Hello,

We equip greenhouses, factories and guarded yards, and we need a four-wheel drive robot chassis: a battery-powered carrier, driven by radio, on which we mount our own equipment. We expect to take 200 a year.

It has to carry 200 kg, often as a 600 x 400 mm crate that stands flat on top and is lashed down. It should travel at 0.7 m/s and take 15 degree ramps up and down with the full load. If the power fails there, it must stay where it is. We want 1,600 W of drive in total, two hours on a charge and 100 m of radio reach. The system is 48 V, because our chargers deliver 58.4 V at 10 A.

The aisles and the goods lift allow 1,200 mm of width, 1,700 mm of length and 700 mm of height without the load. At aisle ends it must turn round within a circle of 1.8 m. It crosses hose ramps, so please keep 80 mm clear underneath. Our service lift table takes 200 kg, which is the limit for the empty machine.

It works under cover between -10 and +40 C. IP20 is enough, but greenhouse roofs drip. Drivers will now and then run one wheel into a kerb at full speed, and will nudge walls. The frame has to survive the kerb, and the electrics must not be what touches the wall.

There must be an emergency stop to ISO 13850 on the machine and another on the hand-held transmitter, and neither may depend on software. We write the driving software ourselves and want obstacle sensing at both ends for it.

Your maker will be a sheet-metal and tube welding shop. It has no budget for press dies, and all its welding is done by hand.

Regards

---

**1. What each wheel has to push**

My mass budget is 150 kg, but the estimated pieces add up to about 175 kg, or 375 kg with the load. The sums here take 372 kg, which is within 1%. That is 912 N a wheel. With no springs, uneven ground can leave two diagonal wheels carrying everything, at 1,825 N each.

- Climb: 372 x 9.81 x sin 15° = 944 N. Rolling drag at 7% adds 247 N. On 165 mm tyres that is 49 N m a wheel.
- Kerb: 372 kg at 0.69 m/s carries 89 J. If one tyre absorbs it in 40 mm, the peak is 2 x 89 / 0.04 = 4.4 kN. This is an estimate.

**2. Turning inside 1.8 m**

A steered axle loses. On a 780 mm wheelbase and 984 mm track, even 45° of lock puts the outer rear wheel 1.76 m from the turning centre. I run the two sides at different speeds instead, and the machine turns about its middle. The end stubs sweep the widest circle, 1.55 m.

The price is scrub. On dry concrete (friction 0.9), with 390 / 628 = 0.62 of the grip lying along the wheel, each needs 912 x 0.9 x 0.62 x 0.165 = 84 N m, or nearly 90 with 3% rolling drag. This sets the peak torque, not the ramp.

One motor a side with chains would also work, but it puts two long chains to guard and tension beside the tyres. I take four 400 W motors.

**3. Fitting 75:1 into a corner**

At 3,000 rpm, 75:1 gives 40 rpm and 0.69 m/s. A worm gearbox at about 57% efficiency gives 1.27 x 75 x 0.57 = 54 N m, or 81 at 1.5 times current, and stalls in the turn. A helical-hypoid gearbox at 90% gives 86 N m continuous and 129 peak. Its limit is 130, so the drivers cap the current.

In-line motors would lie at axle height, in the dirt. Upright, the motor starts 295 mm above the floor, its cable stays above the frame and it lifts out from above.

The hypoid does not lock itself, so each motor has a spring-applied 1.3 N m brake. That holds 97 N m at the wheel, and the ramp pulls with 39.

**4. Keeping the wheel's weight off the gearbox**

The tyre's centre is 149 mm outside the drive plate's inner face. Two 6006 bearings, 77 mm apart in a turned 6061 housing, carry it, so the gearbox sees little but torque.

The C45 shaft is checked at its 25 mm step, where the hub begins. 1,825 N x 57 mm plus 1,290 N of side scrub x 165 mm make 317 N m and 207 MPa. With the peak torque that makes 219, below the 305 at which normalised C45 yields. The step is drawn sharp and needs a fillet; fatigue there, and at the keyseat 10 mm further out, must be calculated before it is tested.

The kerb is harder on the outer bearing: 4.4 kN x 140 / 77 = 8 kN, about its static rating.

**5. A frame that holds four drives straight**

A folded tub would need thick local plates wherever a drive bolts on. I weld a tube frame whose two long tubes, 40 x 40 x 3, sit over the drives.

- An 8 mm plate hangs under the tube at each corner, with two 4 mm gussets lapped onto cross members.
- Payload, boxes and battery put 1,310 N on each long tube. As a point load over 780 mm that is 255 N m and 53 MPa.
- The kerb acts 115 mm below the tube's centre and adds 506 N m, or 105 MPa. It also twists the corner in plan with 4.4 kN x 149 mm = 656 N m, or 136 MPa.
- The sum on the long tube alone is 294 MPa. A 2 mm wall would make it 400, above even S355's yield. S235 can't take 294 either, so tubes, plates and gussets that carry drives are S355. The end tubes, side tubes and battery bearers are S235 with 1.5 mm walls.

**6. A crate on a lid**

The deck is the battery box's lid, 695 x 454 mm. Three hat stiffeners under it rest on two 35 mm tubes inside the box. Each tube sees 103 N m, or 50 MPa. The box's side walls stand directly over the long tubes, so the load goes straight down.

The lashings hook into four 6 mm eyes, welded to the long tubes under the gap between deck and rail. An emergency stop on the ramp pulls with 200 / 372 x 4 x 97 / 0.165 = 1.3 kN. In a full-speed hit the crate carries 48 J, and if its straps stop it in 20 mm, the peak is 2 x 48 / 0.02 = 4.8 kN. This is an estimate. As a level, lengthwise pull on one eye, 23 mm above the weld, it makes 110 N m and 69 MPa. A sloping strap pulls harder, so eye and weld must be checked with the straps' run.

**7. Batteries, drivers and drips**

The 48 V, 50 Ah battery sits between the axles with two drivers on each side. The main fuse and the isolator are on that box's back wall. Contactor, branch fuses, converter and controller have their own box behind a panel sloped at 30°. Two sleeved ways join the boxes.

Lids have turned-down lips over foam tape, and the floors and the frame's closed tubes have drains. The vents stay open for two fans. Motor cables leave through glands to inline connectors on the side tubes.

**8. Stopping without software**

- The first channel runs through the stop button and a relay in the receiver, and drops the contactor.
- The second runs through further contacts of both, and removes the drivers' enable.
- Either one takes off the torque and lets the brakes close.

Going down a concrete ramp, with 3% rolling drag, the wheels return (944 - 106) x 0.69 = 578 W, of which gearboxes and motors lose at least a fifth. A chopper with a 7 ohm resistor absorbs 60² / 7 = 514 W, which keeps the supply under 60 V when the battery is full. The resistor is rated at 250 W, so after 30 s the controller has to stop the vehicle on its brakes.

**9. What touches first**

A 32 mm tube rail runs all round. It reaches 137 mm past the end sheets, so it meets walls first at the ends; the lashings belong on the frame's eyes. At the sides the tyres touch first. Sloped guards cover the drives at both ends. Their feet stand 1 mm off the gussets, which back them in a knock. Two twin ultrasonic sensors look out at each end.

**Making 200 a year without dies**

- Frame tubes: sawn square and drilled in jigs.
- Plates, gussets, feet, lashing eyes and connector guards: laser-cut.
- Boxes, lids, covers and guards: laser-cut 1.5 mm DC01 with plain folds. Holes that meet welded or folded neighbours are oversize.
- Rail: bent bows, straight sides and coped posts, welded.
- Welds: all by hand; my maker must work out the hours for 200 a year.
- Housings, shafts and hubs: turned, then milled, ground or broached.
- Bought: motors, gearboxes, wheels, bearings, battery, drivers, radio, sensors and switchgear.

**Assembly and service**

1. Weld and coat the frame, then set its rivet nuts.
2. Build each drive on the bench, push it through its plate from inside, bolt it and lower the motor in.
3. Fit hubs and wheels.
4. Bolt down the control box, then the battery box, and push in the sleeves.
5. Fit motor covers, guards and sensors.
6. Strap in the battery and join the connectors. Its plug goes in last, with the isolator off.
7. Fit lids and rail, and test both stop channels and the brakes.

A motor comes out after its inline connector, its cover's four screws and its own four. The battery comes out after four deck screws, its plug and two straps.

**Check against the brief**

- 200 kg, crate 600 x 400 mm: met by calculation for the resting load on a level floor; deck 695 x 454 mm. Bumps and twist on uneven ground are to be calculated and tested, as there are no springs, and the supplier must confirm the tyres' load rating.
- 0.7 m/s: missed by 1%, with 0.69 at the rated motor speed. 3,040 rpm gives 0.70 on unloaded tyres, if the motor and gearbox suppliers allow it; the loaded speed is to be measured.
- 15° ramp: met going up on an even surface, 49 N m needed and 86 available. If two wheels carry everything, each needs 98, which only the peak torque gives. Going down with room in the battery: met, with 35 N m of the 86 and about 10 A of charge, as from your charger. With a battery that is full or below 0 C: missed on long ramps, as it must stop after 30 s, or about 20 m. The resistor must carry 514 W continuously; cooling it in its bay has to be worked out. Holding: met, 97 against 39, or 78 on two wheels.
- Turning circle: met on a level floor, 1.55 m about the middle; the deck's centre lies about 70 mm off it, so the loaded circle is to be tested. If uneven concrete leaves two diagonal wheels carrying everything, each needs about 177 N m and the machine stalls. It already does with 129 / 177 = 73% of the weight on one diagonal. How many millimetres from flat are your aisle ends under the four wheels? If the tyres can't take that up, one pair of wheels needs a rocking axle and a new frame end, and tipping on the ramp must be checked first. Peak torque has no reserve in the gearbox, whose rating and efficiency the supplier must confirm.
- 1,600 W, 48 V: met; the charging socket takes 60 V and 15 A.
- Two hours: to be tested. With motors at 76% efficiency, a non-stop loaded climb draws 1,191 N x 0.69 / (0.9 x 0.76) / 48 V = 25 A. Brakes and electronics add about 1 A, so 50 Ah last 1.9 hours of it. Your mix of climbs, turns and level runs has to be worked out first.
- Radio reach of 100 m: to be tested.
- Width 1,088 mm (1,094 with the widest tyre) of 1,200, length 1,486 of 1,700, height 617 at the lamp of 700: met.
- Clearance: met, 105 mm under the drives against 80, which leaves the tyres 25 to flatten.
- Mass: met by estimate for the model, 175 kg; over my own budget. The parts still to be added have 25 kg left, and must be weighed up together with any rocking axle.
- -10 to +40 C, IP20 and drips: to be tested. The battery is lithium iron phosphate, which must not be charged below 0 C. It is not for rain or washing.
- Kerb: to be tested. By estimate the long tube alone reaches 53 + 105 + 136 = 294 MPa, 17% under S355's yield, but the outer wheel bearing has no margin. It needs a stronger bearing in a wider housing, unless the tyre, when measured, gives clearly more than 40 mm.
- Walls: met for what touches first, the rail at the ends and the tyres at the sides. A loaded full-speed hit would bend the rail's feet; what speed they do take has to be worked out. The motor connectors stand 2 mm outside the side tubes, so a post that gets between the tyres first meets a 6 mm steel guard on that tube.
- Lashing: not shown yet, either in a hard knock or on the 15° ramp, as the straps' hold on the crate isn't calculated yet; their number, run and tension have to be worked out, then tested. Bent rail feet could free a load lashed to the rail, so the lashings go to the eyes on the frame, which are so far sized for a level, lengthwise pull only.
- ISO 13850: two channels provided, neither through your driving software; to be assessed. The radio's supplier must show that its stop link doesn't depend on software either.
- Obstacle sensing: met, two sensors at each end.

Two trade-offs remain. The tyres scrub in every turn, and with the power off the brakes keep the machine from being pushed. That could keep someone pinned, so all four need one hand release that works without power and closes them again when let go. This is missed: the lever, its cables to the brakes and the force they need have to be worked out.

The model that follows has no hand release, continuous resistor or rocking axle. The first two must be in, and the straps, wheel shaft, outer bearing, rail feet and frame twist worked out, before I release it. The speed and the rocking axle hang on answers, which I also need before release.

design.py (build123d, millimetres) builds the pieces and their assembly, and ends with product, the parts list, where each made piece names the folder of its shop programs. Its other words: bodies: what moves as one, the first standing still; joins: how the copies of a body hold; joints: a tree, each at 0 in the pose drawn; couples: gears, screws, belts and cables; rolls: how it runs on the floor; cables: drawn only; order: each copy with the way it comes from, and how far; show: about six seconds of the product at work; along: threaded on before the wire is fixed; carries: the load of its use; yearly: how many are made in a year; spec: the ratings, loads, sizes and flows of such a product; drives: what moves each axis; tools: tool points with their payload. Part 1 of 3:

FILE: design.py
"""Four-wheel skid-steer carrier, 200 kg: welded tube frame, folded steel body, four upright 400 W brake motors on hypoid gearboxes.

x runs across, y lengthwise with the panel end at -y, z up from the floor.
"""
import math

from build123d import *


# ---------------------------------------------------------------- running gear
TYRE_D, TYRE_W, LUGS = 330, 104, 14  # 13x4.00-6, inflated
AXLE_Z, TRACK, WHEELBASE = TYRE_D / 2, 984, 780  # the sidewalls run 20 clear of the side tubes
SIDES = (-1, 1)
CORNERS = [(-1, -1), (1, -1), (1, 1), (-1, 1)]  # side and end of wheels 1 to 4
WHEELS = ["panel left wheel", "panel right wheel", "far right wheel", "far left wheel"]
TYRE_TURN = {-1: -7, 1: 6}
RIM_SEAT_D, RIM_FLANGE_D, RIM_W, DISC_T = 152, 170, 90, 4

# ---------------------------------------------------------------- frame
TUBE, LONG_WALL, TUBE_WALL, LIGHT_WALL, TUBE_R = 40, 3, 2, 1.5, 3  # the tubes that carry the drives have the thicker walls, the long ones the thickest
FRAME_TOP, FRAME_L, END_TUBE_L, STUB_L = 300, 1210, 850, 60
TUBE_Z, END_TUBE_Y = FRAME_TOP - TUBE / 2, (FRAME_L - TUBE) / 2
SIDE_X, SIDE_TUBE_W, INNER_X = 410, 20, 340
LONG_TUBE_L, MEMBER_L = FRAME_L - 2 * TUBE, 2 * INNER_X - TUBE
WEB_T, BRACKET_DROP, BRACKET_TOP = 8, 60, FRAME_TOP - TUBE - AXLE_Z
BRACKET_IN, BRACKET_OUT = 80, 128  # a drive plate's ends, from the axle toward the middle and toward the end
GUSSET_T, GUSSET_L = 4, 125
GUSSET_LAP, GUSSET_HOLE, GUSSET_HOLE_AT = 32, 76, (-72, 12)
GUSSET_Y = (WHEELBASE / 2 - BRACKET_IN + GUSSET_T / 2, WHEELBASE / 2 + BRACKET_OUT - GUSSET_T / 2)
MEMBER_Y = sorted(e * (y + way * (TUBE + GUSSET_T) / 2) for e in SIDES for y, way in zip(GUSSET_Y, (1, -1)))
BEARER_Y = (-60, 200)
BOLT_X, BOX_BOLT_X = 170, 298  # rivet nuts under the boxes
GUARD_BOLT_X = (-310, 0, 310)
TOW_HOLE, TOW_X, PIN_HOLE, PIN_AT, SIDE_HOLE, SIDE_HOLE_Y = 20, 388, 6, 36, 8, 220
FRAME_SCREW_X, FRAME_SCREW_D, FRAME_SCREW_PILOT = 100, 4.8, 4.1  # the frame's bonding points, in the far cross members: the long tubes' wall is too thick for a tapping screw
DRAIN_HOLE, DRAIN_END = 6, 25  # under both ends of each closed tube, and in the floors
EYE_SIZE, EYE_T, EYE_R, EYE_RISE, EYE_HOLE, EYE_HOLE_RISE = (40, 72), 6, 10, 22, 20, 38  # lashing eyes; they rise from the middle of the long tube's side
EYE_Y = (-130, 280)
RIVET_NUT_D, LID_NUT_D, RESISTOR_NUT_D, MOUNT_HOLE = 11, 7, 6, 6.5  # for M8, M5 and M4 rivet nuts and the plugs' push-in mounts
CLEAR = {3: 3.4, 4: 4.5, 5: 5.5, 6: 6.6, 8: 9, 10: 11}  # clearance holes
WIDE = {4: 5.2, 5: 6.5, 8: 10}  # clearance holes that take up the scatter of bends and welds
CLINCH_HOLE, STANDOFF_D, STANDOFF_H = {4: 5.4, 5: 6.4}, {3: 4.2, 4: 7.1}, 8
WEB_X = 343  # inner face of a drive plate: zero for all lengths along an axle

# ---------------------------------------------------------------- drive
RATIO, MOTOR_NM, GEAR_EFFICIENCY, OVERLOAD = 75, 1.27, 0.9, 1.5  # the drivers' current limit keeps the gearbox within its 130 N m
GEAR_W, GEAR_HALF, GEAR_CROWN, INPUT_OFFSET, GEAR_TOP = 87, 60, 90, 22, 130  # size 50 helical-hypoid gearbox
GEAR_SPIGOT, GEAR_PCD, GEAR_THREAD_L, CAP_T = 70, 85, 12, 8  # its side faces are those of an NMRV050
GEAR_WHEEL_D, PINION_D, PINION_END = 78, 22, 38
MOTOR_W, MOTOR_L, MOTOR_FLANGE, MOTOR_SPIGOT, MOTOR_PCD, MOTOR_SHAFT = 60, 120, 7, 50, 70, 14  # 60 mm servo frame
MOTOR_GLAND, MOTOR_GLAND_Z, BRAKE_D, BRAKE_L = 6, 106, 56, 35
BEARING_BORE, BEARING_D, BEARING_W = 30, 55, 13  # 6006
BEARING_Z = (2, 79)
FLANGE_D, FLANGE_T, FLANGE_PCD, BARREL_D, BARREL_L = 118, 16, 96, 68, 103
HOUSING_BORE = BEARING_D + 0.01  # H7: the outer rings slide in cold, and the pair floats 0.1 to 0.25 between shoulder and circlip
BORE_RELIEF_D, BORE_RELIEF_RAMP = 56, 2
BORE_RELIEF_Z = (BEARING_Z[0] + BEARING_W + 1, BEARING_Z[1] - 1)
SHOULDER_D, RECESS_DEPTH, COUNTERBORE_D, COUNTERBORE_DEPTH = 48, 3, 14, 10  # the M8x16 screws enter the gearbox by 10
SCREW_WAY = COUNTERBORE_D + 2  # notches in the drive plate, through which they come out
CLIP_Z, CLIP_GROOVE_W, CLIP_GROOVE_D = BEARING_Z[1] + BEARING_W + 0.1, 2.15, 58  # DIN 472
SEAL_BORE, SEAL_W = 40, 7
SHAFT_D, COLLAR_D, THREAD_D, RELIEF_D, RELIEF_W = 25, 35, 16, 13, 4
SEAT_D, SLIP_D = BEARING_BORE + 0.01, SHAFT_D - 0.02  # k6 and g6
SHAFT_START, SEAT_START, SHAFT_END, WASHER_T, LOCK_WASHER_T = -103, -8, 196, 6, 2.5
KEY_W, KEY_H, KEY_L, KEYSEAT_DEPTH, KEYWAY_TOP = 8, 7, 56, 4, 15.8  # DIN 6885
KEY_Z, KEYSEAT_W = (-60, 129), KEY_W - 0.03  # P9
HUB_Z, HUB_L, HUB_NOSE_L, HUB_BODY_D = BEARING_Z[1] + BEARING_W, 75, 16, 46
HUB_FLANGE_D, HUB_FLANGE_T, HUB_FACE, HUB_PILOT_D, WHEEL_PCD = 104, 12, 65, 45, 80
THREAD_START = HUB_Z + HUB_L - 1.5
LEAD_IN = 1
GEAR_X, MOTOR_Y, MOTOR_Z = WEB_X - FLANGE_T - GEAR_W / 2, WHEELBASE / 2 + INPUT_OFFSET, AXLE_Z + GEAR_TOP

# ---------------------------------------------------------------- body
SHEET, GUARD_T, STRAP_T = 1.5, 1.5, 2  # each is bent with an inside radius of its thickness
BEND = 2 * SHEET  # from a sheet's outer face to where its flat begins
BODY_W, LID_Z, LID_PLAY, RETURN = 690, 578, 1, 20
GASKET_W, GASKET_T, GASKET_GAP = 14, 3, 2
WALL_H = LID_Z - SHEET - GASKET_GAP - FRAME_TOP
LID_W = BODY_W + 2 * (LID_PLAY + SHEET)
BOX_L, BOX_Y = 444, 72
DECK_FRONT, DECK_LIP, DECK_SCREW_Y, DECK_SCREW_DROP = 8, 24, 135, 16  # the lid reaches over the gap between the boxes
RIB_X, RIB_W, RIB_H, RIB_FOOT, RIB_L = (-200, 0, 200), 40, 20, 16, 400
DECK_TUBE, DECK_TUBE_L = 35, BODY_W - 2 * SHEET  # the lid's stiffeners rest on these
CONTROL_Y, CONTROL_L, SHOULDER_L, NOSE_W, FRONT_H = -168, 400, 148, 396, 235
PANEL_BACK, PANEL_LIP, SLOPE_Y, SLOPE, APRON_DROP, SKIRT_Y = 8, 18, 343, 30, 108, 285
TAB_X, TAB_W, TAB_DROP = 177, 18, 124
NOSE_FLANGE, SHOULDER_FLANGE = (172, 322), (RETURN + 1, SHOULDER_L - 2 * BEND)
STEP_FLANGE = (NOSE_W / 2 + 24, BODY_W / 2 - RETURN - 1)
PANEL_RIB_X, PANEL_RIB_Y, PANEL_RIB_L, SEAM = 70, 178, 304, 0.3
LOCK_Y, BOND_AT = 39, (12, 205)
CAM_T, CAM_FLAT, CAM_W, CAM_RAMP, CAM_CRANK = 2, 10, 26, 3, 13
VENT, VENT_T, VENT_HOLE, VENT_PITCH, LOUVRES, FAN_T = 82, 14, 72, 71.5, 9, 25
BOX_VENT, CONTROL_VENT = (98, 410), (-230, 455)
GLAND_AT, GLAND_D, GLAND_L, GLAND_PITCH, MOTOR_CABLE_D = (-85, 321), 25, 26, 8.6, 8
BLANKS, BLANK_HOLE = [(-100, 374), (266, 322)], 22
LOOM_X, LOOM_Z, LOOM_HOLE = 240, 400, 60  # two ways between the boxes, which pass finished plugs and lugs
SLEEVE_D, SLEEVE_WALL, SLEEVE_L, SLEEVE_GRIP = 50, 1.8, 36, 1.2  # IEC 60423 conduit: in a grommet at each end, it closes a way to the drips between the lids
LEAD_HOLE, LEAD_D = 20, 4  # the plug passes the bare hole, and a slit grommet then closes on its lead
FAR_LEAD_X, FAR_LEAD_Z, NEAR_LEAD_AT = 172, (LOOM_Z, 365), (-550, 326)
BOX_DRAINS, CONTROL_DRAINS = [(305, -125), (305, 270)], [(305, -300), (175, -545)]  # on both sides
SHROUD_Y, SHROUD_L, SHROUD_IN, COVER_X, COVER_Z, SHROUD_RETURN = 420, 204, 202, 350, 462, 24
SHROUD_WINDOW = (140, 105)  # lets the motor's warm air out
COVER_W, COVER_H = COVER_X - SHROUD_IN, COVER_Z - FRAME_TOP
COVER_SCREWS = [(y, z) for y in (-90, 90) for z in (16, 148)]
SLOT_Y, SLOT_W, SLOT_DEPTH, SLOT_DROP = 48, 36, 25, 76
GUARD_W, BEAM_H, BEAM_TOP, BEAM_LIP, GUARD_L, GUARD_ANGLE = 696, 42, 37, 22, 148, 30
TOE_LIP, TOE_X = 32, WEB_X - GUSSET_L - 4  # the guard's foot is folded in, and backs on the drive gussets under a knock
HOOD_TOP, TONGUE_DROP, TONGUE_SCREW = 83, 30, (180, 18)  # the tongue closes the bay between the far motors
SONAR_X, SONAR_Z, SONAR_PITCH, SONAR_D, SONAR_EARS, SONAR_DEPTH = 310, 315, 24, 20, 58, 14
PLATE_SIZE, PLATE_AT = (90, 62), (-122, 432)  # rating plate
LEGENDS, LEGEND_W, LEGEND_S, FILM = {"long": (-35, 266), "short": (136, 40)}, 9, 6.5, 0.5
DEVICE_S, DEVICE_DEPTH = 38, 42  # down the slope; behind the panel
STOP_X, KEY_X, START_X, GAUGE_X, SOCKET_X, LAMP_X = -160, -108, -62, 0, 70, 138
DEVICE_HOLE, KEYWAY = 22.5, (3.4, 13.1)  # IEC 60947-5-1 panel hole, with its keyway for the devices that are twisted
BARREL_HOLE, LOCK_FLATS = 19.5, 16  # the cam lock's hole is a double D
GAUGE_CUT, SOCKET_D, SOCKET_PITCH = (48, 24), 20, 36

# ---------------------------------------------------------------- rail
RAIL_D, RAIL_X, RAIL_Z, RAIL_REACH, RAIL_SIDE_L = 32, 390, 593, 727, 880
RAIL_WALL, RAIL_SIDE_WALL = 2, 1.5  # bows and posts have the thicker wall
CORNER_R, CORNER_TURN, CORNER_STRAIGHT = 50, 52, 50
BOW_TURN = 2 * (90 - CORNER_TURN)
_sin, _cos = math.sin(math.radians(CORNER_TURN)), math.cos(math.radians(CORNER_TURN))
BOW_R = (RAIL_X - CORNER_R * (1 - _cos) - CORNER_STRAIGHT * _sin) / _cos
BOW_LEG = RAIL_REACH - RAIL_SIDE_L / 2 - CORNER_R * _sin - CORNER_STRAIGHT * _cos - BOW_R * (1 - _sin)
POST_Y, COPE_DROP, WELD_VENT = 495, 8, 6
FOOT_W, FOOT_L, FOOT_R, FOOT_Y, FOOT_T, PAD_T = 70, 120, 12, 525, 5, 6
FOOT_HOLES = [(x, y) for x in (-20, 20) for y in (12, 42)]
FOOT_TOP = FRAME_TOP + PAD_T + FOOT_T
POST_L = RAIL_Z - COPE_DROP - FOOT_TOP

# ---------------------------------------------------------------- electrics
FLOOR_Z = FRAME_TOP + SHEET
BATTERY, BATTERY_Y, PAD_FREE, PAD_SET = (290, 360, 190), BOX_Y, 10, 7
BATTERY_PLAY, TRAY_LIP, FLARE_L, FLARE = 2, 24, 20, 30  # the flares reach wider than the opening between the deck bearers
BATTERY_Z = FLOOR_Z + SHEET + PAD_SET
BATTERY_TOP = BATTERY_Z + BATTERY[2]
PACK_PLUG, PACK_PLUG_AT, PACK_PLUG_PITCH = (45, 46, 20), (120, 460), 12  # in the pack's left side, between the straps
PACK_SOCKET, PACK_LATCH_AT, PACK_BARB, MAINS_D = (22, 42, 16), 14, 0.7, 7
STRAP_W, STRAP_FOOT = 40, 190
DRIVER, DRIVER_X, DRIVER_Y, DRIVER_PITCH = (80, 143, 33), 238, (35, 182), 133
DRIVER_Z = FRAME_TOP + STANDOFF_H
MOUNT_T, MOUNT_W, MOUNT_NOSE, MOUNT_Y = 3, 600, 320, (-190, -294, -540)
MOUNT_Z = FRAME_TOP + STANDOFF_H + MOUNT_T
MOUNT_POSTS = [(s * x, y) for s in SIDES for x, y in ((282, -245), (146, -345), (146, -526))]
EAR_T = 3
# Units on the electrical plate: centre, size of the case, and the offset of its two fixing screws
UNITS = {"Control fuse": ((-150, -210), (50, 24, 24), (33, 0)),
         "Contactor": ((-150, -268), (56, 46, 62), (38, 0)),
         "Fuse block": ((0, -250), (84, 112, 30), (50, 0)),
         "Precharge resistor": ((-100, -335), (34, 16, 15), (24, 0)),
         "Converter": ((150, -250), (74, 74, 32), (45, 0)),
         "Receiver": ((-100, -430), (50, 70, 22), (0, 43)),
         "Brake chopper": ((240, -242), (50, 70, 25), (0, 43)),
         "Panel plug": ((0, -510), (80, 26, 20), (48, 0))}
# Units inside the battery box's back wall, placed by x and z, and the one that bridges the far cross members
WALL_UNITS = {"Main fuse": ((-265, 420), (84, 34, 24), (50, 0)), "Isolator": ((-265, 492), (56, 56, 36), (36, 0))}
RESISTOR_X = 0
RESISTOR = ((RESISTOR_X, sum(MEMBER_Y[2:]) / 2), (60, 140, 30), (0, (MEMBER_Y[3] - MEMBER_Y[2]) / 2))
STUD_H, FUSE_STUDS, ISOLATOR_STUDS, CONTACTOR_STUDS, BLOCK_STUDS = 14, 30, 14, 14, 45
ISOLATOR_NECK, ISOLATOR_NECK_L = 40, 5
ANTENNA_D, ANTENNA_L, ANTENNA_IN = 6, 58, 12
HOOD_ANTENNA_Y, NOSE_ANTENNA_AT = 380, (-475, 510)  # one on the far hood, one in the nose's right wall
BOARD, BOARD_T, BOARD_AT = (160, 80), 1.6, (45, -430)
BOARD_HOLES = [(x, s * y) for x, y in ((-75, 35), (0, 22), (75, 35)) for s in SIDES]
BOARD_POSTS = [(BOARD_AT[0] + x, BOARD_AT[1] + y) for x, y in BOARD_HOLES]
BOARD_Z = MOUNT_Z - MOUNT_T + 10
# The controller's keyed sockets: place on the board, series and number of pins.
# Each in the stop circuit has a housing of its own; only sonars, only drivers, and only fans and lamp can change places
SOCKETS = {"left drivers": (-60, 33, "XH", 5), "far left sonar": (-43, 33, "XH", 4), "contactor": (-27, 32, "Mini-Fit", 4), "supply": (-11, 33, "VH", 2),
           "box fan": (4, 33, "XH", 2), "control fan": (17, 33, "XH", 2), "far right sonar": (38, 33, "XH", 4), "right drivers": (58, 33, "XH", 5),
           "near left sonar": (-61, -33, "XH", 4), "receiver": (-46, -33, "XH", 3), "radio stop": (-30, -32, "Micro-Fit", 6), "charge interlock": (-15, -32, "Micro-Fit", 2),
           "stop": (-1, -32, "Micro-Fit", 4), "start": (13, -33, "PH", 2), "lamp": (28, -33, "XH", 2), "near right sonar": (58, -33, "XH", 4)}

# ---------------------------------------------------------------- harness and transmitter
PLUG, PLUG_Y = (24, 80, 20), {-1: -345, 1: 200}
PLUG_GUARD, PLUG_GUARD_Z = (100, 12, 6), FRAME_TOP - 9  # for the far plugs; the tyres cover the near ones
REMOTE, REMOTE_AT, REMOTE_TURN, REMOTE_STOP_X = (72, 192, 45), (-263, -447), -7, -8
LANYARD_W, LANYARD_T = 14, 1.2
# The neck strap's middle line from the corner of the motor cover it lies on, and the way its width points
LANYARD = [((59, 158, 10), (0, 0, 1)), ((45, 177, 9), (0, 0, 1)), ((24, 190, 9), (0, 0, 1)), ((6, 182, 9), (0, 0, 1)), ((8, 160, 9), (0, 0, 1)),
           ((19, 130, 9), (0, 0, 1)), ((27, 88, 8), (-1, 0, 2)), ((29, 46, 6), (-2, 0, 1)), ((31, 10, 4.5), (-1, 0, 0)), ((36, -11.5, -5), (-1, 0, 0)),
           ((58, -14, -28), (-4, 1, 0)), ((74, -13, -62), (-1, 1, 0)), ((82, -12, -108), (0, 1, 0)), ((94, -12, -138), (0, 1, 0)), ((112, -12, -147), (0, 1, 0)),
           ((128, -12, -128), (1, 3, 0)), ((131, -12, -80), (1, 1, 0)), ((120, -12, -36), (2, 1, 0)), ((101, -11, -12), (3, 1, 1)), ((97, -10, 0), (3, 1, 0))]

ON_FLOOR = (Align.CENTER, Align.CENTER, Align.MIN)
HANGING = (Align.CENTER, Align.CENTER, Align.MAX)


# ================================================================ sketches that many pieces share
def bent(plane, t, *points, r=None):
    """The section of a sheet, t thick, that lies to the left of a line of points; r is the inside radius of its bends."""
    r, near = r or t, [Vector(p) for p in points]
    ways = [(b - a).normalized() for a, b in zip(near, near[1:])]
    left = [Vector(-w.Y, w.X) for w in ways]
    far = [near[0] + left[0] * t, *(p + (a + b) * (t / (1 + a.dot(b))) for p, a, b in zip(near[1:], left, left[1:])), near[-1] + left[-1] * t]
    outside = [a.cross(b).Z > 0 for a, b in zip(ways, ways[1:])]
    with BuildSketch(plane) as section:
        with BuildLine():
            FilletPolyline(*near, radius=[r + t * o for o in outside])
            FilletPolyline(*far, radius=[r + t * (not o) for o in outside])
            Line(near[0], far[0])
            Line(near[-1], far[-1])
        make_face()
    return section.sketch


def outline(plane, *points):
    with BuildSketch(plane) as shape:
        with BuildLine():
            Polyline(*points, close=True)
        make_face()
    return shape.sketch


def symmetric(*half):
    """A whole outline from its right half."""
    return [*half, *((-x, y) for x, y in reversed(half))]


def lathe(*points):
    """Revolves a half section of (radius, z) points about z."""
    revolve(outline(Plane.XZ, *points), Axis.Z)


def pierce(plane, d, points, depth=10):
    """Round holes that reach depth to each side of a plane."""
    with BuildSketch(plane) as holes:
        with Locations(*points):
            Circle(d / 2)
    extrude(holes.sketch, depth, both=True, mode=Mode.SUBTRACT)


def hexagon(z, across_flats):
    with BuildSketch(Plane.XY.offset(z)) as shape:
        RegularPolygon(across_flats / 2, 6, major_radius=False)
    return shape.sketch


def circle_of(pcd, start=0):
    return [(pcd / 2 * math.cos(math.radians(a)), pcd / 2 * math.sin(math.radians(a))) for a in range(start, 360, 90)]


def grid(dx, dy, x=0, y=0):
    return [(x + i * dx / 2, y + j * dy / 2) for i in SIDES for j in SIDES]


def across(y):
    """The upright plane across the vehicle at y; its coordinates are x and z."""
    return Plane.XZ.offset(-y)


def along(x):
    """The upright plane along the vehicle at x; its coordinates are y and z."""
    return Plane.YZ.offset(x)


def vent_holes(plane, y, z):
    pierce(plane, VENT_HOLE, [(y, z)])
    pierce(plane, CLEAR[4], grid(VENT_PITCH, VENT_PITCH, y, z))


def loom_holes(plane):
    pierce(plane, LOOM_HOLE, [(s * LOOM_X, LOOM_Z - FRAME_TOP) for s in SIDES])


def floor_drains(places, origin_y):
    pierce(Plane.XY, DRAIN_HOLE, [(s * x, y - origin_y) for s in SIDES for x, y in places])


def unit_screws(*units):
    return [(x + s * dx, y + s * dy) for (x, y), _, (dx, dy) in units for s in SIDES]


# ================================================================ frame
def square_tube(length, t, side=TUBE, width=None):
    r = max(TUBE_R, 1.5 * t)
    with BuildSketch(Plane.YZ) as section:
        RectangleRounded(width or side, side, r)
        RectangleRounded((width or side) - 2 * t, side - 2 * t, r - t, mode=Mode.SUBTRACT)
    extrude(section.sketch, length / 2, both=True)


def tube_drains(length):
    pierce(Plane.XY.offset(-TUBE / 2), DRAIN_HOLE, [(s * (length / 2 - DRAIN_END), 0) for s in SIDES])


def make_end_tube():
    with BuildPart() as tube:
        square_tube(END_TUBE_L, LIGHT_WALL)
        face = across(-TUBE / 2)
        pierce(face, RIVET_NUT_D, [(x, 0) for x in GUARD_BOLT_X])
        pierce(face, TOW_HOLE, [(s * TOW_X, 0) for s in SIDES])
    return tube.part


def make_end_stub():
    """It lengthens an end tube, to fend for the tyre; its hole faces +z."""
    with BuildPart() as tube:
        square_tube(STUB_L, LIGHT_WALL)
        pierce(Plane.XY.offset(TUBE / 2), PIN_HOLE, [(PIN_AT - STUB_L / 2, 0)])
    return tube.part


def lengthwise_tube(t, width):
    square_tube(LONG_TUBE_L, t, width=width)
    pierce(across(0), SIDE_HOLE, [(s * SIDE_HOLE_Y, 0) for s in SIDES], TUBE)
    tube_drains(LONG_TUBE_L)


def make_long_tube():
    with BuildPart() as tube:
        lengthwise_tube(LONG_WALL, TUBE)
    return tube.part


def make_side_tube():
    with BuildPart() as tube:
        lengthwise_tube(LIGHT_WALL, SIDE_TUBE_W)
        pierce(Plane.XY.offset(TUBE / 2), MOUNT_HOLE, [(y, 0) for y in PLUG_Y.values()])
    return tube.part


def make_cross_member(nuts=(-BOLT_X, BOLT_X), hole=RIVET_NUT_D, t=TUBE_WALL):
    with BuildPart() as tube:
        square_tube(MEMBER_L, t)
        pierce(Plane.XY.offset(TUBE / 2), hole, [(x, 0) for x in nuts])
        tube_drains(MEMBER_L)
    return tube.part


def make_far_cross_member():
    with BuildPart() as tube:
        add(make_cross_member([RESISTOR_X], RESISTOR_NUT_D))
        pierce(across(-TUBE / 2), FRAME_SCREW_PILOT, [(FRAME_SCREW_X, 0)])
    return tube.part


def make_battery_bearer():
    return make_cross_member([s * x for s in SIDES for x in (BOLT_X, BOX_BOLT_X)], t=LIGHT_WALL)


def make_drive_plate():
    """It hangs under the long tube; the origin is on the axle, x points to the vehicle's end and y up."""
    with BuildPart() as plate:
        with BuildSketch():
            with Locations((-BRACKET_IN, -BRACKET_DROP)):
                Rectangle(BRACKET_IN + BRACKET_OUT, BRACKET_DROP + BRACKET_TOP, align=Align.MIN)
            Circle(BARREL_D / 2 + 0.5, mode=Mode.SUBTRACT)
            with Locations(*circle_of(FLANGE_PCD)):
                Circle(CLEAR[10] / 2, mode=Mode.SUBTRACT)
            for turn in (45, 135):
                SlotCenterToCenter(GEAR_PCD, SCREW_WAY, rotation=turn, mode=Mode.SUBTRACT)
        extrude(amount=WEB_T / 2, both=True)
    return plate.part


def make_drive_gusset():
    """It laps a cross member's side wall; the origin is on the drive plate's inner face at axle height, x points outward and y up."""
    with BuildPart() as gusset:
        notch, top = INNER_X - TUBE / 2 - WEB_X - 0.5, BRACKET_TOP + GUSSET_LAP
        shape = outline(Plane.XY, (0, -BRACKET_DROP), (0, BRACKET_TOP), (notch, BRACKET_TOP), (notch, top), (-GUSSET_L, top), (-GUSSET_L, -BRACKET_DROP))
        extrude(shape, GUSSET_T / 2, both=True)
        pierce(Plane.XY, GUSSET_HOLE, [GUSSET_HOLE_AT])
    return gusset.part


def make_foot_pad():
    with BuildPart() as pad:
        with BuildSketch():
            RectangleRounded(FOOT_W, FOOT_L, FOOT_R)
            with Locations(*FOOT_HOLES):
                Circle(5 / 2, mode=Mode.SUBTRACT)  # M5
        extrude(amount=PAD_T)
    return pad.part


def make_lashing_eye():
    """It stands on the long tube's outer side; the origin is at the middle of the tube's height, and y points up."""
    with BuildPart() as eye:
        with BuildSketch():
            with Locations((0, EYE_RISE)):
                RectangleRounded(*EYE_SIZE, EYE_R)
            with Locations((0, EYE_HOLE_RISE)):
                Circle(EYE_HOLE / 2, mode=Mode.SUBTRACT)
        extrude(amount=EYE_T)
    return eye.part


def make_connector_guard():
    """A bar on the side tube, which stands out further than the motor connector above it."""
    return make_block(*PLUG_GUARD)


def make_motor_shroud():
    """Three walls round a motor; the origin lies on the frame, in the outer face of the cover."""
    with BuildPart() as shroud:
        end, lip = SHROUD_L / 2, SHROUD_L / 2 - SHROUD_RETURN
        plan = bent(Plane.XY, SHEET, (-SHEET, lip), (-SHEET, end), (-COVER_W, end), (-COVER_W, -end), (-SHEET, -end), (-SHEET, -lip))
        extrude(plan, COVER_H - SHEET, dir=(0, 0, 1))
        with Locations((0, 0, COVER_H)):  # room for the cover's bend
            Box(6 * BEND, SHROUD_L, 2 * BEND + 1, mode=Mode.SUBTRACT)
        pierce(along(0), CLINCH_HOLE[4], COVER_SCREWS)
        with BuildSketch(along(-COVER_W)):
            with Locations((0, COVER_H / 2)):
                RectangleRounded(*SHROUD_WINDOW, 12)
        extrude(amount=SHEET, mode=Mode.SUBTRACT)
    return shroud.part


def make_motor_cover(mirrored=False):
    with BuildPart() as cover:
        extrude(bent(Plane.XZ, SHEET, (0, 1), (0, COVER_H), (-COVER_W, COVER_H)), SHROUD_L / 2, both=True)
        with Locations((0, SLOT_Y, COVER_H)):  # way for the motor cable
            Box(2 * SLOT_DEPTH, SLOT_W, 2 * SLOT_DROP, mode=Mode.SUBTRACT)
        pierce(along(0), WIDE[4], COVER_SCREWS)
        if mirrored:
            mirror(about=Plane.XZ, mode=Mode.REPLACE)
    return cover.part


def make_motor_cover_mirrored():
    return make_motor_cover(True)


def guard_face(height, top):
    """Sloped guard, upright face and top flange; the origin is the top edge of the end tube's face."""
    slope = math.radians(GUARD_ANGLE)
    toe = (-GUARD_T + GUARD_L * math.sin(slope), -TUBE - GUARD_L * math.cos(slope))
    extrude(bent(Plane.YZ, GUARD_T, (top - GUARD_T, height), (-GUARD_T, height), (-GUARD_T, -TUBE), toe, (toe[0] + TOE_LIP, toe[1])), GUARD_W / 2, both=True)
    with Locations(*[(s * GUARD_W / 2, (FRAME_L - WHEELBASE) / 2 - BRACKET_OUT - 1, toe[1]) for s in SIDES]):
        Box(GUARD_W - 2 * TOE_X, TOE_LIP, 3 * GUARD_T, align=(Align.CENTER, Align.MIN, Align.CENTER), mode=Mode.SUBTRACT)
    pierce(across(0), WIDE[8], [(x, -TUBE / 2) for x in GUARD_BOLT_X])
    pierce(across(0), SONAR_D + 0.5, [(s * SONAR_X + k * SONAR_PITCH / 2, SONAR_Z - FRAME_TOP) for s in SIDES for k in SIDES])
    pierce(across(0), 3, [(s * SONAR_X + k * SONAR_EARS / 2, SONAR_Z - FRAME_TOP) for s in SIDES for k in SIDES])


def make_end_beam():
    with BuildPart() as beam:
        guard_face(BEAM_H, BEAM_TOP)
        edge, relief, start = GUARD_W / 2, 3 * GUARD_T, 2 * GUARD_T
        for s in SIDES:
            with Locations((s * edge, 0, BEAM_H)):
                Box(2 * relief, 2 * BEAM_TOP, 2 * relief, mode=Mode.SUBTRACT)
            lip = [(s * edge, BEAM_H - BEAM_LIP), (s * edge, BEAM_H), (s * (edge - relief), BEAM_H)][::s]
            extrude(bent(across(start), GUARD_T, *lip), BEAM_TOP - GUARD_T - start, dir=(0, 1, 0))
    return beam.part


def make_far_hood():
    with BuildPart() as hood:
        guard_face(COVER_H, HOOD_TOP)
        edge, relief, back = GUARD_W / 2, 3 * GUARD_T, HOOD_TOP - GUARD_T
        reach = (FRAME_L - BOX_L) / 2 - BOX_Y
        extrude(bent(Plane.YZ, GUARD_T, (reach, COVER_H - TONGUE_DROP), (reach, COVER_H), (back, COVER_H)), SHROUD_IN - 2, both=True)
        pierce(across(reach), CLINCH_HOLE[5], [(s * TONGUE_SCREW[0], COVER_H - TONGUE_SCREW[1]) for s in SIDES])
        pierce(Plane.XY.offset(COVER_H), ANTENNA_D + 0.4, [(0, FRAME_L / 2 - HOOD_ANTENNA_Y)])
        foot = SONAR_Z - FRAME_TOP + SONAR_D  # the cheeks begin above the sonars
        for s in SIDES:
            with Locations((s * edge, 0, foot - GUARD_T)):
                Box(2 * relief, relief + 2 * GUARD_T, COVER_H, align=ON_FLOOR, mode=Mode.SUBTRACT)
            cheek = [(s * (edge - relief), -GUARD_T), (s * edge, -GUARD_T), (s * edge, back)][::s]
            extrude(bent(Plane.XY.offset(foot), GUARD_T, *cheek), COVER_H - relief - foot, dir=(0, 0, 1))
            extrude(outline(along(s * edge), (relief, 1), (back, 1), (back, foot), (relief, foot)), GUARD_T, dir=(-s, 0, 0))
    return hood.part


# ================================================================ battery box, with its origin under the middle of the floor
def make_battery_box():
    with BuildPart() as box:
        w = BODY_W / 2
        section = bent(Plane.XZ, SHEET, (RETURN - w, WALL_H), (-w, WALL_H), (-w, 0), (w, 0), (w, WALL_H), (w - RETURN, WALL_H))
        extrude(section, BOX_L / 2 - SHEET, both=True)
        for s in SIDES:
            wall = along(s * w)
            vent_holes(wall, BOX_VENT[0] - BOX_Y, BOX_VENT[1] - FRAME_TOP)
            pierce(wall, GLAND_D + 0.5, [(GLAND_AT[0] - BOX_Y, GLAND_AT[1] - FRAME_TOP)])
            pierce(wall, BLANK_HOLE, [(y - BOX_Y, z - FRAME_TOP) for y, z in BLANKS])
            pierce(wall, LID_NUT_D, [(k * DECK_SCREW_Y, LID_Z - DECK_SCREW_DROP - FRAME_TOP) for k in SIDES])
        pierce(Plane.XY, WIDE[8], [(s * x, y - BOX_Y) for s in SIDES for x in (BOLT_X, BOX_BOLT_X) for y in BEARER_Y])
        pierce(Plane.XY, STANDOFF_D[4], [(s * DRIVER_X, y + k * DRIVER_PITCH / 2 - BOX_Y) for s in SIDES for y in DRIVER_Y for k in SIDES])
        floor_drains(BOX_DRAINS, BOX_Y)
    return box.part


def end_wall():
    """A wall in the plane y = 0 whose top flange points to +y, between the flanges of the sides."""
    shoulder, width = WALL_H - BEND - 1, BODY_W / 2 - RETURN - 1
    with BuildSketch(Plane.XZ) as wall:
        RectangleRounded(BODY_W, shoulder, BEND, align=(Align.CENTER, Align.MIN))
    extrude(wall.sketch, SHEET, dir=(0, 1, 0))
    extrude(bent(Plane.YZ, SHEET, (RETURN, WALL_H), (0, WALL_H), (0, shoulder)), width, both=True)


def make_box_front():
    with BuildPart() as wall:
        end_wall()
        loom_holes(across(0))
    return wall.part


def make_box_back():
    """It stands turned half round, so that its x runs against the vehicle's."""
    with BuildPart() as wall:
        end_wall()
        pierce(across(0), LEAD_HOLE, [(s * FAR_LEAD_X, z - FRAME_TOP) for s in SIDES for z in FAR_LEAD_Z])
        pierce(across(0), CLINCH_HOLE[4], [(-x, z - FRAME_TOP) for x, z in unit_screws(*WALL_UNITS.values())])
        x, z = WALL_UNITS["Isolator"][0]
        pierce(across(0), ISOLATOR_NECK + 1, [(-x, z - FRAME_TOP)])
        pierce(across(0), WIDE[5], [(s * TONGUE_SCREW[0], COVER_H - TONGUE_SCREW[1]) for s in SIDES])
    return wall.part


def make_deck_bearer():
    with BuildPart() as tube:
        square_tube(DECK_TUBE_L, LIGHT_WALL, DECK_TUBE)
    return tube.part


def make_loom_sleeve():
    with BuildPart() as sleeve:
        Cylinder(SLEEVE_D / 2, SLEEVE_L)
        Hole(SLEEVE_D / 2 - SLEEVE_WALL)
    return sleeve.part


def make_battery_tray():
    with BuildPart() as tray:
        end, lean = BATTERY[1] / 2 + BATTERY_PLAY + SHEET, math.radians(FLARE)
        half = [(end, 0), (end, TRAY_LIP), (end + FLARE_L * math.sin(lean), TRAY_LIP + FLARE_L * math.cos(lean))]
        extrude(bent(Plane.YZ, SHEET, *[(-y, z) for y, z in reversed(half)], *half), BATTERY[0] / 2 - 5, both=True)
        with BuildSketch():
            RectangleRounded(BATTERY[0] - 70, BATTERY[1] - 110, 20)
        extrude(amount=SHEET, mode=Mode.SUBTRACT)
    return tray.part


def make_battery_pad():
    with BuildPart() as pad:
        Box(BATTERY[0] - 20, 40, PAD_FREE, align=ON_FLOOR)
    return pad.part


def make_battery_strap():
    with BuildPart() as strap:
        w, h = BATTERY[0] / 2 + BATTERY_PLAY + STRAP_T, BATTERY_TOP - FLOOR_Z
        extrude(bent(Plane.XZ, STRAP_T, (-STRAP_FOOT, 0), (-w, 0), (-w, h), (w, h), (w, 0), (STRAP_FOOT, 0)), STRAP_W / 2, both=True)
        pierce(Plane.XY, WIDE[8], [(s * BOLT_X, 0) for s in SIDES])
    return strap.part


def lid_lip(plane, flat, edge, depth, start, end):
    """A lip turned down from the top of a lid: flat and edge are measured in the plane, start and end along its normal."""
    points = [(edge, -depth), (edge, 0), (flat, 0)]
    extrude(bent(plane.offset(start), SHEET, *(points if edge > flat else points[::-1])), end - start, dir=plane.z_dir)


def make_deck_lid():
    with BuildPart() as lid:
        w, back, front = LID_W / 2, BOX_L / 2 + LID_PLAY + SHEET, -BOX_L / 2 - DECK_FRONT
        inset = BEND + 1
        extrude(outline(Plane.XY, *symmetric((w - inset, front + inset), (w - inset, back - inset))), SHEET, dir=(0, 0, -1))
        for s in SIDES:
            lid_lip(Plane.XZ, s * (w - inset), s * w, DECK_LIP, inset - back, -front - inset)
            pierce(along(s * w), WIDE[5], [(k * DECK_SCREW_Y, -DECK_SCREW_DROP) for k in SIDES], BEND)
        lid_lip(Plane.YZ, back - inset, back, DECK_LIP, inset - w, w - inset)
        lid_lip(Plane.YZ, front + inset, front, DECK_LIP, inset - w, w - inset)
    return lid.part


def make_lid_stiffener(length=RIB_L):
    with BuildPart() as rib:
        w, foot = RIB_W / 2, RIB_W / 2 + RIB_FOOT
        extrude(bent(Plane.XZ, SHEET, (foot, 0), (w, 0), (w, SHEET - RIB_H), (-w, SHEET - RIB_H), (-w, 0), (-foot, 0)), length / 2, both=True)
    return rib.part


def make_panel_stiffener():
    return make_lid_stiffener(PANEL_RIB_L)


# ================================================================ control box, with its origin under the middle of the rear wall
def make_control_tray():
    with BuildPart() as tray:
        w, nose, step, inset = BODY_W / 2 - SHEET, NOSE_W / 2 - SHEET, SHEET - SHOULDER_L, 2 * BEND
        with BuildSketch() as floor:
            Polygon(*symmetric((nose, inset - CONTROL_L), (nose, step), (w, step), (w, -inset)), align=None)
            fillet([v for v in floor.vertices() if abs(v.Y - step) < 0.01], BEND)
        extrude(amount=SHEET)
        extrude(bent(Plane.YZ, SHEET, (-inset, 0), (0, 0), (0, WALL_H), (-RETURN, WALL_H)), w, both=True)
        extrude(bent(Plane.YZ, SHEET, (-CONTROL_L, FRONT_H), (-CONTROL_L, 0), (inset - CONTROL_L, 0)), nose, both=True)
        loom_holes(across(0))
        pierce(across(-CONTROL_L), CLINCH_HOLE[5], [(s * TAB_X, LID_Z - TAB_DROP - FRAME_TOP) for s in SIDES])
        pierce(Plane.XY, WIDE[8], [(s * BOLT_X, y - CONTROL_Y) for s in SIDES for y in MEMBER_Y[:2]])
        pierce(Plane.XY, STANDOFF_D[4], [(x, y - CONTROL_Y) for x, y in MOUNT_POSTS])
        floor_drains(CONTROL_DRAINS, CONTROL_Y)
    return tray.part


def make_control_wall_right(mirrored=False):
    with BuildPart() as wall:
        w, nose, height = BODY_W / 2, NOSE_W / 2, WALL_H - BEND - 1
        extrude(bent(Plane.XY, SHEET, (nose, -CONTROL_L), (nose, -SHOULDER_L), (w, -SHOULDER_L), (w, 0)), height, dir=(0, 0, 1))
        for x, (start, end) in ((nose, NOSE_FLANGE), (w, SHOULDER_FLANGE)):
            extrude(bent(across(-start), SHEET, (x, height), (x, WALL_H), (x - RETURN, WALL_H)), end - start, dir=(0, -1, 0))
        flange = bent(along(STEP_FLANGE[0]), SHEET, (RETURN - SHOULDER_L, WALL_H), (-SHOULDER_L, WALL_H), (-SHOULDER_L, height))
        extrude(flange, STEP_FLANGE[1] - STEP_FLANGE[0], dir=(1, 0, 0))
        fall = (CONTROL_L - SLOPE_Y) * math.tan(math.radians(SLOPE))
        extrude(outline(along(nose), (-SLOPE_Y, height), (-CONTROL_L, height), (-CONTROL_L, height - fall)), BEND, both=True, mode=Mode.SUBTRACT)
        vent_holes(along(w), CONTROL_VENT[0] - CONTROL_Y, CONTROL_VENT[1] - FRAME_TOP)
        pierce(along(w), CLEAR[6], [(-BOND_AT[0], BOND_AT[1])])
        pierce(along(nose), LEAD_HOLE, [(NEAR_LEAD_AT[0] - CONTROL_Y, NEAR_LEAD_AT[1] - FRAME_TOP)])
        if mirrored:
            mirror(about=Plane.YZ, mode=Mode.REPLACE)
        else:
            pierce(along(nose), ANTENNA_D + 0.4, [(NOSE_ANTENNA_AT[0] - CONTROL_Y, NOSE_ANTENNA_AT[1] - FRAME_TOP)])
    return wall.part


def make_control_wall_left():
    return make_control_wall_right(True)


# The sloped panel in the lid's coordinates: x across, y up the slope, from its top edge
PANEL = Plane((0, -SLOPE_Y, 0), (1, 0, 0), (0, -math.sin(math.radians(SLOPE)), math.cos(math.radians(SLOPE))))


def make_panel_lid():
    """T-shaped lid with the sloped panel; its origin is on top, over the control box's rear wall."""
    with BuildPart() as lid:
        grow, inset = LID_PLAY + SHEET, BEND + 1
        w, nose, step, front = LID_W / 2, NOSE_W / 2 + grow, -SHOULDER_L - grow, -CONTROL_L - SHEET
        knee, fall = inset - SLOPE_Y, (-front - SLOPE_Y) * math.tan(math.radians(SLOPE))
        land = nose + PANEL_LIP - SHEET  # the lip's corner piece is welded along it
        top = symmetric((nose - inset, knee), (nose - inset, step + SHEET), (land, step + SHEET), (land, step + inset), (w - inset, step + inset), (w - inset, PANEL_BACK - inset))
        extrude(outline(Plane.XY, *top), SHEET, dir=(0, 0, -1))
        extrude(bent(Plane.YZ, SHEET, (knee, 0), (-SLOPE_Y, 0), (front, -fall), (front, -APRON_DROP)), nose - SHEET - SEAM, both=True)
        with Locations(PANEL), Locations(*[(s * nose, inset / 2) for s in SIDES]):  # reliefs at the knee
            Box(2 * inset, 3 * inset, 4 * inset, mode=Mode.SUBTRACT)
        lid_lip(Plane.YZ, PANEL_BACK - inset, PANEL_BACK, PANEL_LIP, inset - w, w - inset)
        for s in SIDES:
            lid_lip(Plane.XZ, s * (w - inset), s * w, PANEL_LIP, inset - PANEL_BACK, -step - inset)
            lid_lip(Plane.YZ, step + inset, step, PANEL_LIP, *sorted((s * (nose + PANEL_LIP), s * (w - inset))))
            lid_lip(Plane.XZ, s * (nose - inset), s * nose, PANEL_LIP, -step, -knee)
            skirt = [(knee, -inset), (-SLOPE_Y - inset, -inset), (front, -fall - SHEET), (front, -APRON_DROP), (-SKIRT_Y, -PANEL_LIP), (knee, -PANEL_LIP)]
            extrude(outline(along(s * nose), *skirt), SHEET, dir=(-s, 0, 0))
            with BuildSketch(across(front)):
                with Locations((s * TAB_X, -APRON_DROP)):
                    SlotCenterToCenter(2 * (TAB_DROP - APRON_DROP), TAB_W, rotation=90)
            extrude(amount=SHEET, dir=(0, 1, 0))
            pierce(across(front), WIDE[5], [(s * TAB_X, -TAB_DROP)])
        with BuildSketch(PANEL):
            with Locations(*[(x, -DEVICE_S) for x in (STOP_X, KEY_X, LAMP_X)]):
                Circle(DEVICE_HOLE / 2)
            with Locations(*[(x, -DEVICE_S) for x in (STOP_X, KEY_X)]):
                Rectangle(*KEYWAY, align=(Align.CENTER, Align.MIN))
            with Locations((START_X, -DEVICE_S)):
                Circle(BARREL_HOLE / 2)
            with Locations((GAUGE_X, -DEVICE_S)):
                Rectangle(*GAUGE_CUT)
            with Locations((SOCKET_X, -DEVICE_S)):
                Circle(SOCKET_D / 2 + 0.2)
                with GridLocations(SOCKET_PITCH, 0, 2, 1):
                    Circle(CLEAR[3] / 2)
        extrude(amount=-BEND, mode=Mode.SUBTRACT)
        with BuildSketch():
            with Locations((0, -LOCK_Y)):
                Circle(BARREL_HOLE / 2)
                Rectangle(LOCK_FLATS + 0.5, BARREL_HOLE + 1, mode=Mode.INTERSECT)
        extrude(amount=-BEND, mode=Mode.SUBTRACT)
    return lid.part


def make_lid_corner():
    """It closes the lid's lip in an inner corner, where the blank has metal for only one of the two lips."""
    with BuildPart() as tab:
        with BuildSketch():
            Rectangle(PANEL_LIP + SHEET, PANEL_LIP)
        extrude(amount=SHEET)
    return tab.part


def label(length, width):
    with BuildPart() as film:
        with BuildSketch():
            RectangleRounded(length, width, 1)
        extrude(amount=FILM)
    return film.part


def make_rating_plate():
    return label(*PLATE_SIZE)


def make_legend_strip():
    return label(LEGENDS["long"][1], LEGEND_W)


def make_lamp_legend():
    return label(LEGENDS["short"][1], LEGEND_W)


def make_electrical_plate():
    with BuildPart() as plate:
        back, step, front = MOUNT_Y
        with BuildSketch() as shape:
            with Locations((0, -CONTROL_Y)):
                Polygon(*symmetric((MOUNT_NOSE / 2, front), (MOUNT_NOSE / 2, step), (MOUNT_W / 2, step), (MOUNT_W / 2, back)), align=None)
            fillet(shape.vertices(), 5)
            for d, points in ((CLEAR[4], MOUNT_POSTS), (CLINCH_HOLE[4], unit_screws(*UNITS.values())), (STANDOFF_D[3], BOARD_POSTS)):
                with Locations(*[(x, y - CONTROL_Y) for x, y in points]):
                    Circle(d / 2, mode=Mode.SUBTRACT)
        extrude(amount=MOUNT_T)
    return plate.part


def make_controller_board():
    with BuildPart() as board:
        with BuildSketch():
            Rectangle(*BOARD)
            with Locations(*BOARD_HOLES):
                Circle(3.2 / 2, mode=Mode.SUBTRACT)
        extrude(amount=BOARD_T)
    return board.part


# ================================================================ rail
def rail_section(plane, t=RAIL_WALL):
    with BuildSketch(plane) as ring:
        Circle(RAIL_D / 2)
        Circle(RAIL_D / 2 - t, mode=Mode.SUBTRACT)
    return ring.sketch


def make_rail_side():
    with BuildPart() as tube:
        extrude(rail_section(Plane.XZ, RAIL_SIDE_WALL), RAIL_SIDE_L / 2, both=True)
    return tube.part


def make_rail_bow():
    """The origin lies midway between the ends of its legs, which point to -y."""
    with BuildPart() as bow:
        with BuildLine() as path:
            run = Line((RAIL_X, 0), (RAIL_X, BOW_LEG))
            for radius, turn, straight in ((CORNER_R, CORNER_TURN, CORNER_STRAIGHT), (BOW_R, BOW_TURN, CORNER_STRAIGHT), (CORNER_R, CORNER_TURN, BOW_LEG)):
                arc = JernArc(run @ 1, run % 1, radius, turn)
                run = Line(arc @ 1, arc @ 1 + (arc % 1) * straight)
        sweep(rail_section(Plane((RAIL_X, 0, 0), z_dir=(0, 1, 0))), path.line)
        pierce(Plane.XY.offset(-RAIL_D / 2), WELD_VENT, [(s * RAIL_X, POST_Y - RAIL_SIDE_L / 2) for s in SIDES])  # vents into the posts
    return bow.part


def make_rail_post():
    with BuildPart() as post:
        extrude(rail_section(Plane.XY), POST_L)
        pierce(Plane.XZ, RAIL_D, [(0, POST_L + COPE_DROP)], RAIL_D)  # coped to the rail
    return post.part


def make_rail_foot():
    with BuildPart() as foot:
        with BuildSketch():
            RectangleRounded(FOOT_W, FOOT_L, FOOT_R)
            with Locations(*FOOT_HOLES):
                Circle(WIDE[5] / 2, mode=Mode.SUBTRACT)
            with Locations((0, POST_Y - FOOT_Y)):
                Circle(WELD_VENT / 2, mode=Mode.SUBTRACT)
        extrude(amount=FOOT_T)
    return foot.part

# ================================================================ axle: z points outward from the drive plate's inner face, x up
def make_bearing_housing():
    with BuildPart() as housing:
        c, bore, barrel, flange, recess = LEAD_IN, HOUSING_BORE / 2, BARREL_D / 2, FLANGE_D / 2, GEAR_SPIGOT / 2
        lathe((recess + c / 2, -FLANGE_T), (flange - c, -FLANGE_T), (flange, c - FLANGE_T), (flange, -c), (flange - c, 0), (barrel, 0),
              (barrel, BARREL_L - c), (barrel - c, BARREL_L), (bore + c, BARREL_L), (bore, BARREL_L - c), (bore, BEARING_Z[0]),
              (SHOULDER_D / 2, BEARING_Z[0]), (SHOULDER_D / 2, RECESS_DEPTH - FLANGE_T), (recess, RECESS_DEPTH - FLANGE_T), (recess, c / 2 - FLANGE_T))
        (low, high), relief = BORE_RELIEF_Z, BORE_RELIEF_D / 2
        revolve(outline(Plane.XZ, (0, low), (bore, low), (relief, low + BORE_RELIEF_RAMP), (relief, high - BORE_RELIEF_RAMP), (bore, high), (0, high)), Axis.Z, mode=Mode.SUBTRACT)
        with Locations((0, 0, CLIP_Z)):
            Cylinder(CLIP_GROOVE_D / 2, CLIP_GROOVE_W, align=ON_FLOOR, mode=Mode.SUBTRACT)
        with PolarLocations(GEAR_PCD / 2, 4, 45):
            Cylinder(COUNTERBORE_D / 2, COUNTERBORE_DEPTH, align=HANGING, mode=Mode.SUBTRACT)
            Cylinder(CLEAR[8] / 2, FLANGE_T, align=HANGING, mode=Mode.SUBTRACT)
        with PolarLocations(FLANGE_PCD / 2, 4):
            Cylinder(10 / 2, FLANGE_T, align=HANGING, mode=Mode.SUBTRACT)  # M10
    return housing.part


def make_wheel_shaft():
    with BuildPart() as shaft:
        c, slip, seat, collar, thread = LEAD_IN, SLIP_D / 2, SEAT_D / 2, COLLAR_D / 2, THREAD_D / 2
        inner, outer, step = BEARING_Z[0] + BEARING_W, BEARING_Z[1], HUB_Z - 0.5
        lathe((0, SHAFT_START), (slip - c, SHAFT_START), (slip, SHAFT_START + c), (slip, SEAT_START), (seat - c, SEAT_START), (seat, SEAT_START + c),
              (seat, inner), (collar, inner), (collar, outer), (seat, outer), (seat, step - c), (seat - c, step), (slip, step),
              (slip, THREAD_START - c), (slip - c, THREAD_START), (RELIEF_D / 2, THREAD_START), (RELIEF_D / 2, THREAD_START + RELIEF_W),
              (thread, THREAD_START + RELIEF_W), (thread, SHAFT_END - 1.5), (thread - 1.5, SHAFT_END), (0, SHAFT_END))
        with BuildSketch(along(SHAFT_D / 2 - KEYSEAT_DEPTH)):
            with Locations(*[(0, z) for z in KEY_Z]):
                SlotCenterToCenter(KEY_L - KEY_W, KEYSEAT_W, rotation=90)
        extrude(amount=KEY_H, mode=Mode.SUBTRACT)
    return shaft.part


def make_hub():
    with BuildPart() as hub:
        c, bore, nose, body, flange, pilot = LEAD_IN, SHAFT_D / 2, SEAL_BORE / 2, HUB_BODY_D / 2, HUB_FLANGE_D / 2, HUB_PILOT_D / 2
        back = HUB_FACE - HUB_FLANGE_T
        lathe((bore + c / 2, 0), (nose - c, 0), (nose, 2 * c), (nose, HUB_NOSE_L), (body, HUB_NOSE_L + body - nose), (body, back - 3), (body + 3, back),
              (flange - c, back), (flange, back + c), (flange, HUB_FACE - c), (flange - c, HUB_FACE), (pilot, HUB_FACE), (pilot, HUB_L - c),
              (pilot - c, HUB_L), (bore + c / 2, HUB_L), (bore, HUB_L - c / 2), (bore, c / 2))
        Box(KEYWAY_TOP, KEY_W, HUB_L, align=(Align.MIN, Align.CENTER, Align.MIN), mode=Mode.SUBTRACT)
        pierce(Plane.XY.offset(HUB_FACE), 10, circle_of(WHEEL_PCD, 45), HUB_FLANGE_T)  # M10
    return hub.part


# ================================================================ bought running gear
def ring(bore, outside, height):
    with BuildPart() as part:
        Cylinder(outside / 2, height, align=ON_FLOOR)
        Hole(bore / 2)
    return part.part


def make_bearing_inner():
    return ring(BEARING_BORE, 41, BEARING_W)


def make_bearing_outer():
    return ring(41.06, BEARING_D, BEARING_W)


def make_circlip():
    with BuildPart() as clip:
        with BuildSketch():
            Circle(CLIP_GROOVE_D / 2)
            with Locations((1, 0)):
                Circle(25, mode=Mode.SUBTRACT)
            Rectangle(CLIP_GROOVE_D, 14, align=(Align.MIN, Align.CENTER), mode=Mode.SUBTRACT)
        extrude(amount=2)
    return clip.part


def make_lip_seal():
    with BuildPart() as seal:
        lip, case = SEAL_BORE / 2, HOUSING_BORE / 2
        lathe((lip, 1), (lip + 2, 1), (lip + 2, 5), (case - 2, 5), (case - 2, 0), (case, 0), (case, SEAL_W), (lip + 1, SEAL_W), (lip, 3))
    return seal.part


def make_key():
    with BuildPart() as key:
        with BuildSketch(Plane.YZ):
            SlotOverall(KEY_L, KEY_W, rotation=90)
        extrude(amount=KEY_H)
    return key.part


def make_tyre():
    """A hollow casing about z with two rows of slanted lugs, which meet in chevrons."""
    seat, lip, bead, wall, crown = RIM_SEAT_D / 2, RIM_FLANGE_D / 2, RIM_W / 2 - 3, TYRE_W / 2, TYRE_D / 2
    lug_w, lug_sweep, lug_turn = 17, 42, 12
    crest = [(crown, 14), (crown - 3, 32), (crown - 8, wall - 2), (118, wall - 2), (128, wall - 7), (139, wall - 15), (147, 20)]
    rib = [(112, wall - 1), (113, wall), (116, wall), (117, wall - 1)]  # round the sidewall
    outside = [(seat, bead), (lip, bead), (lip + 3, bead + 4), (98, wall - 3), (108, wall - 1), *rib, (130, wall - 4), (140, wall - 10), (147, wall - 22), (151, 18), (152, 8)]
    inside = [(145, 12), (139, wall - 23), (130, wall - 12), (112, wall - 7), (95, wall - 10), (lip, bead - 8), (seat, bead - 8)]
    bar = [(-lug_sweep, -6), (lug_w - lug_sweep, -6), (lug_sweep, wall + 2), (lug_sweep - 1.5 * lug_w, wall + 2)]
    with BuildPart() as lugs:
        for k in range(2 * LUGS):
            turn = math.radians(lug_turn + k * 180 / LUGS)
            out = Vector(math.cos(turn), math.sin(turn))
            extrude(outline(Plane(out * 105, (-out.Y, out.X, 0), out), *[(y, z * (-1) ** k) for y, z in bar]), crown - 100, dir=out)
        revolve(outline(Plane.XZ, *crest, *[(r, -z) for r, z in crest[::-1]]), Axis.Z, mode=Mode.INTERSECT)
    with BuildPart() as tyre:
        lathe(*outside, *[(r, -z) for r, z in outside[::-1] + inside[::-1]], *inside)
        add(lugs.part)
    return tyre.part


def make_rim():
    with BuildPart() as rim:
        seat, lip, edge, well, disc = RIM_SEAT_D / 2, RIM_FLANGE_D / 2, RIM_W / 2, 66, WEB_X + HUB_Z + HUB_FACE - TRACK / 2
        half = [(well, 22), (seat, 30), (seat, edge - 3), (lip, edge - 3), (lip, edge + 1), (lip - 3, edge + 1), (lip - 5, edge - 1), (seat, edge - 1),
                (seat - 2, edge - 3), (seat - 2, 31), (well - 2, 23)]
        lathe(*half, *[(r, -z) for r, z in reversed(half)])
        lathe((HUB_PILOT_D / 2 + 0.1, disc), (55, disc), (well - 1, disc - 12), (well - 1, disc - 6), (57, disc + DISC_T), (HUB_PILOT_D / 2 + 0.1, disc + DISC_T))
        pierce(Plane.XY.offset(disc), CLEAR[10], circle_of(WHEEL_PCD, 45), DISC_T)
        with Locations(Plane((well + 3, 0, 26), z_dir=(-1, 0, 2))):  # valve
            Cylinder(3.5, 20, align=ON_FLOOR)
    return rim.part


def make_gearbox():
    """The output runs along x, the input stands upright at +y."""
    with BuildPart() as case:
        with BuildSketch(Plane.YZ):
            with Locations((0, (GEAR_CROWN - GEAR_HALF) / 2)):
                RectangleRounded(2 * GEAR_HALF, GEAR_CROWN + GEAR_HALF, 8)
        extrude(amount=35, both=True)
        with Locations(*[(0, s * GEAR_HALF, 0) for s in SIDES]):  # waists between the feet
            Box(70, 14, 60, mode=Mode.SUBTRACT)
        Cylinder(50, GEAR_W, rotation=(0, 90, 0))
        Cylinder(GEAR_SPIGOT / 2 - 0.02, GEAR_W + 5, rotation=(0, 90, 0))
        with Locations((0, INPUT_OFFSET, GEAR_TOP)):
            Cylinder(30, GEAR_TOP - GEAR_CROWN, align=HANGING)
            Box(68, 68, 14, align=HANGING)
            Hole(MOTOR_SPIGOT / 2, 5)
            Hole(PINION_D / 2 + 0.05, GEAR_TOP - PINION_END + 0.1)
            with Locations((0, 0, -20)):
                Cylinder(20.05, 14.2, align=HANGING, mode=Mode.SUBTRACT)
            with Locations(*circle_of(MOTOR_PCD, 45)):
                Hole(5 / 2, 14)
        Cylinder(GEAR_WHEEL_D / 2 + 2, 40, rotation=(0, 90, 0), mode=Mode.SUBTRACT)
        pierce(along(0), 40.1, [(0, 0)], GEAR_W)
        for s in SIDES:
            pierce(along(s * GEAR_W / 2), 8, circle_of(GEAR_PCD, 45), GEAR_THREAD_L)
    return case.part


def make_gearbox_cap():
    with BuildPart() as lid:
        spigot = GEAR_SPIGOT / 2 + 0.1
        lathe((spigot, 0), (50, 0), (50, CAP_T), (0, CAP_T), (0, CAP_T - 2.5), (spigot, CAP_T - 2.5))
        pierce(Plane.XY, WIDE[8], circle_of(GEAR_PCD, 45))
    return lid.part
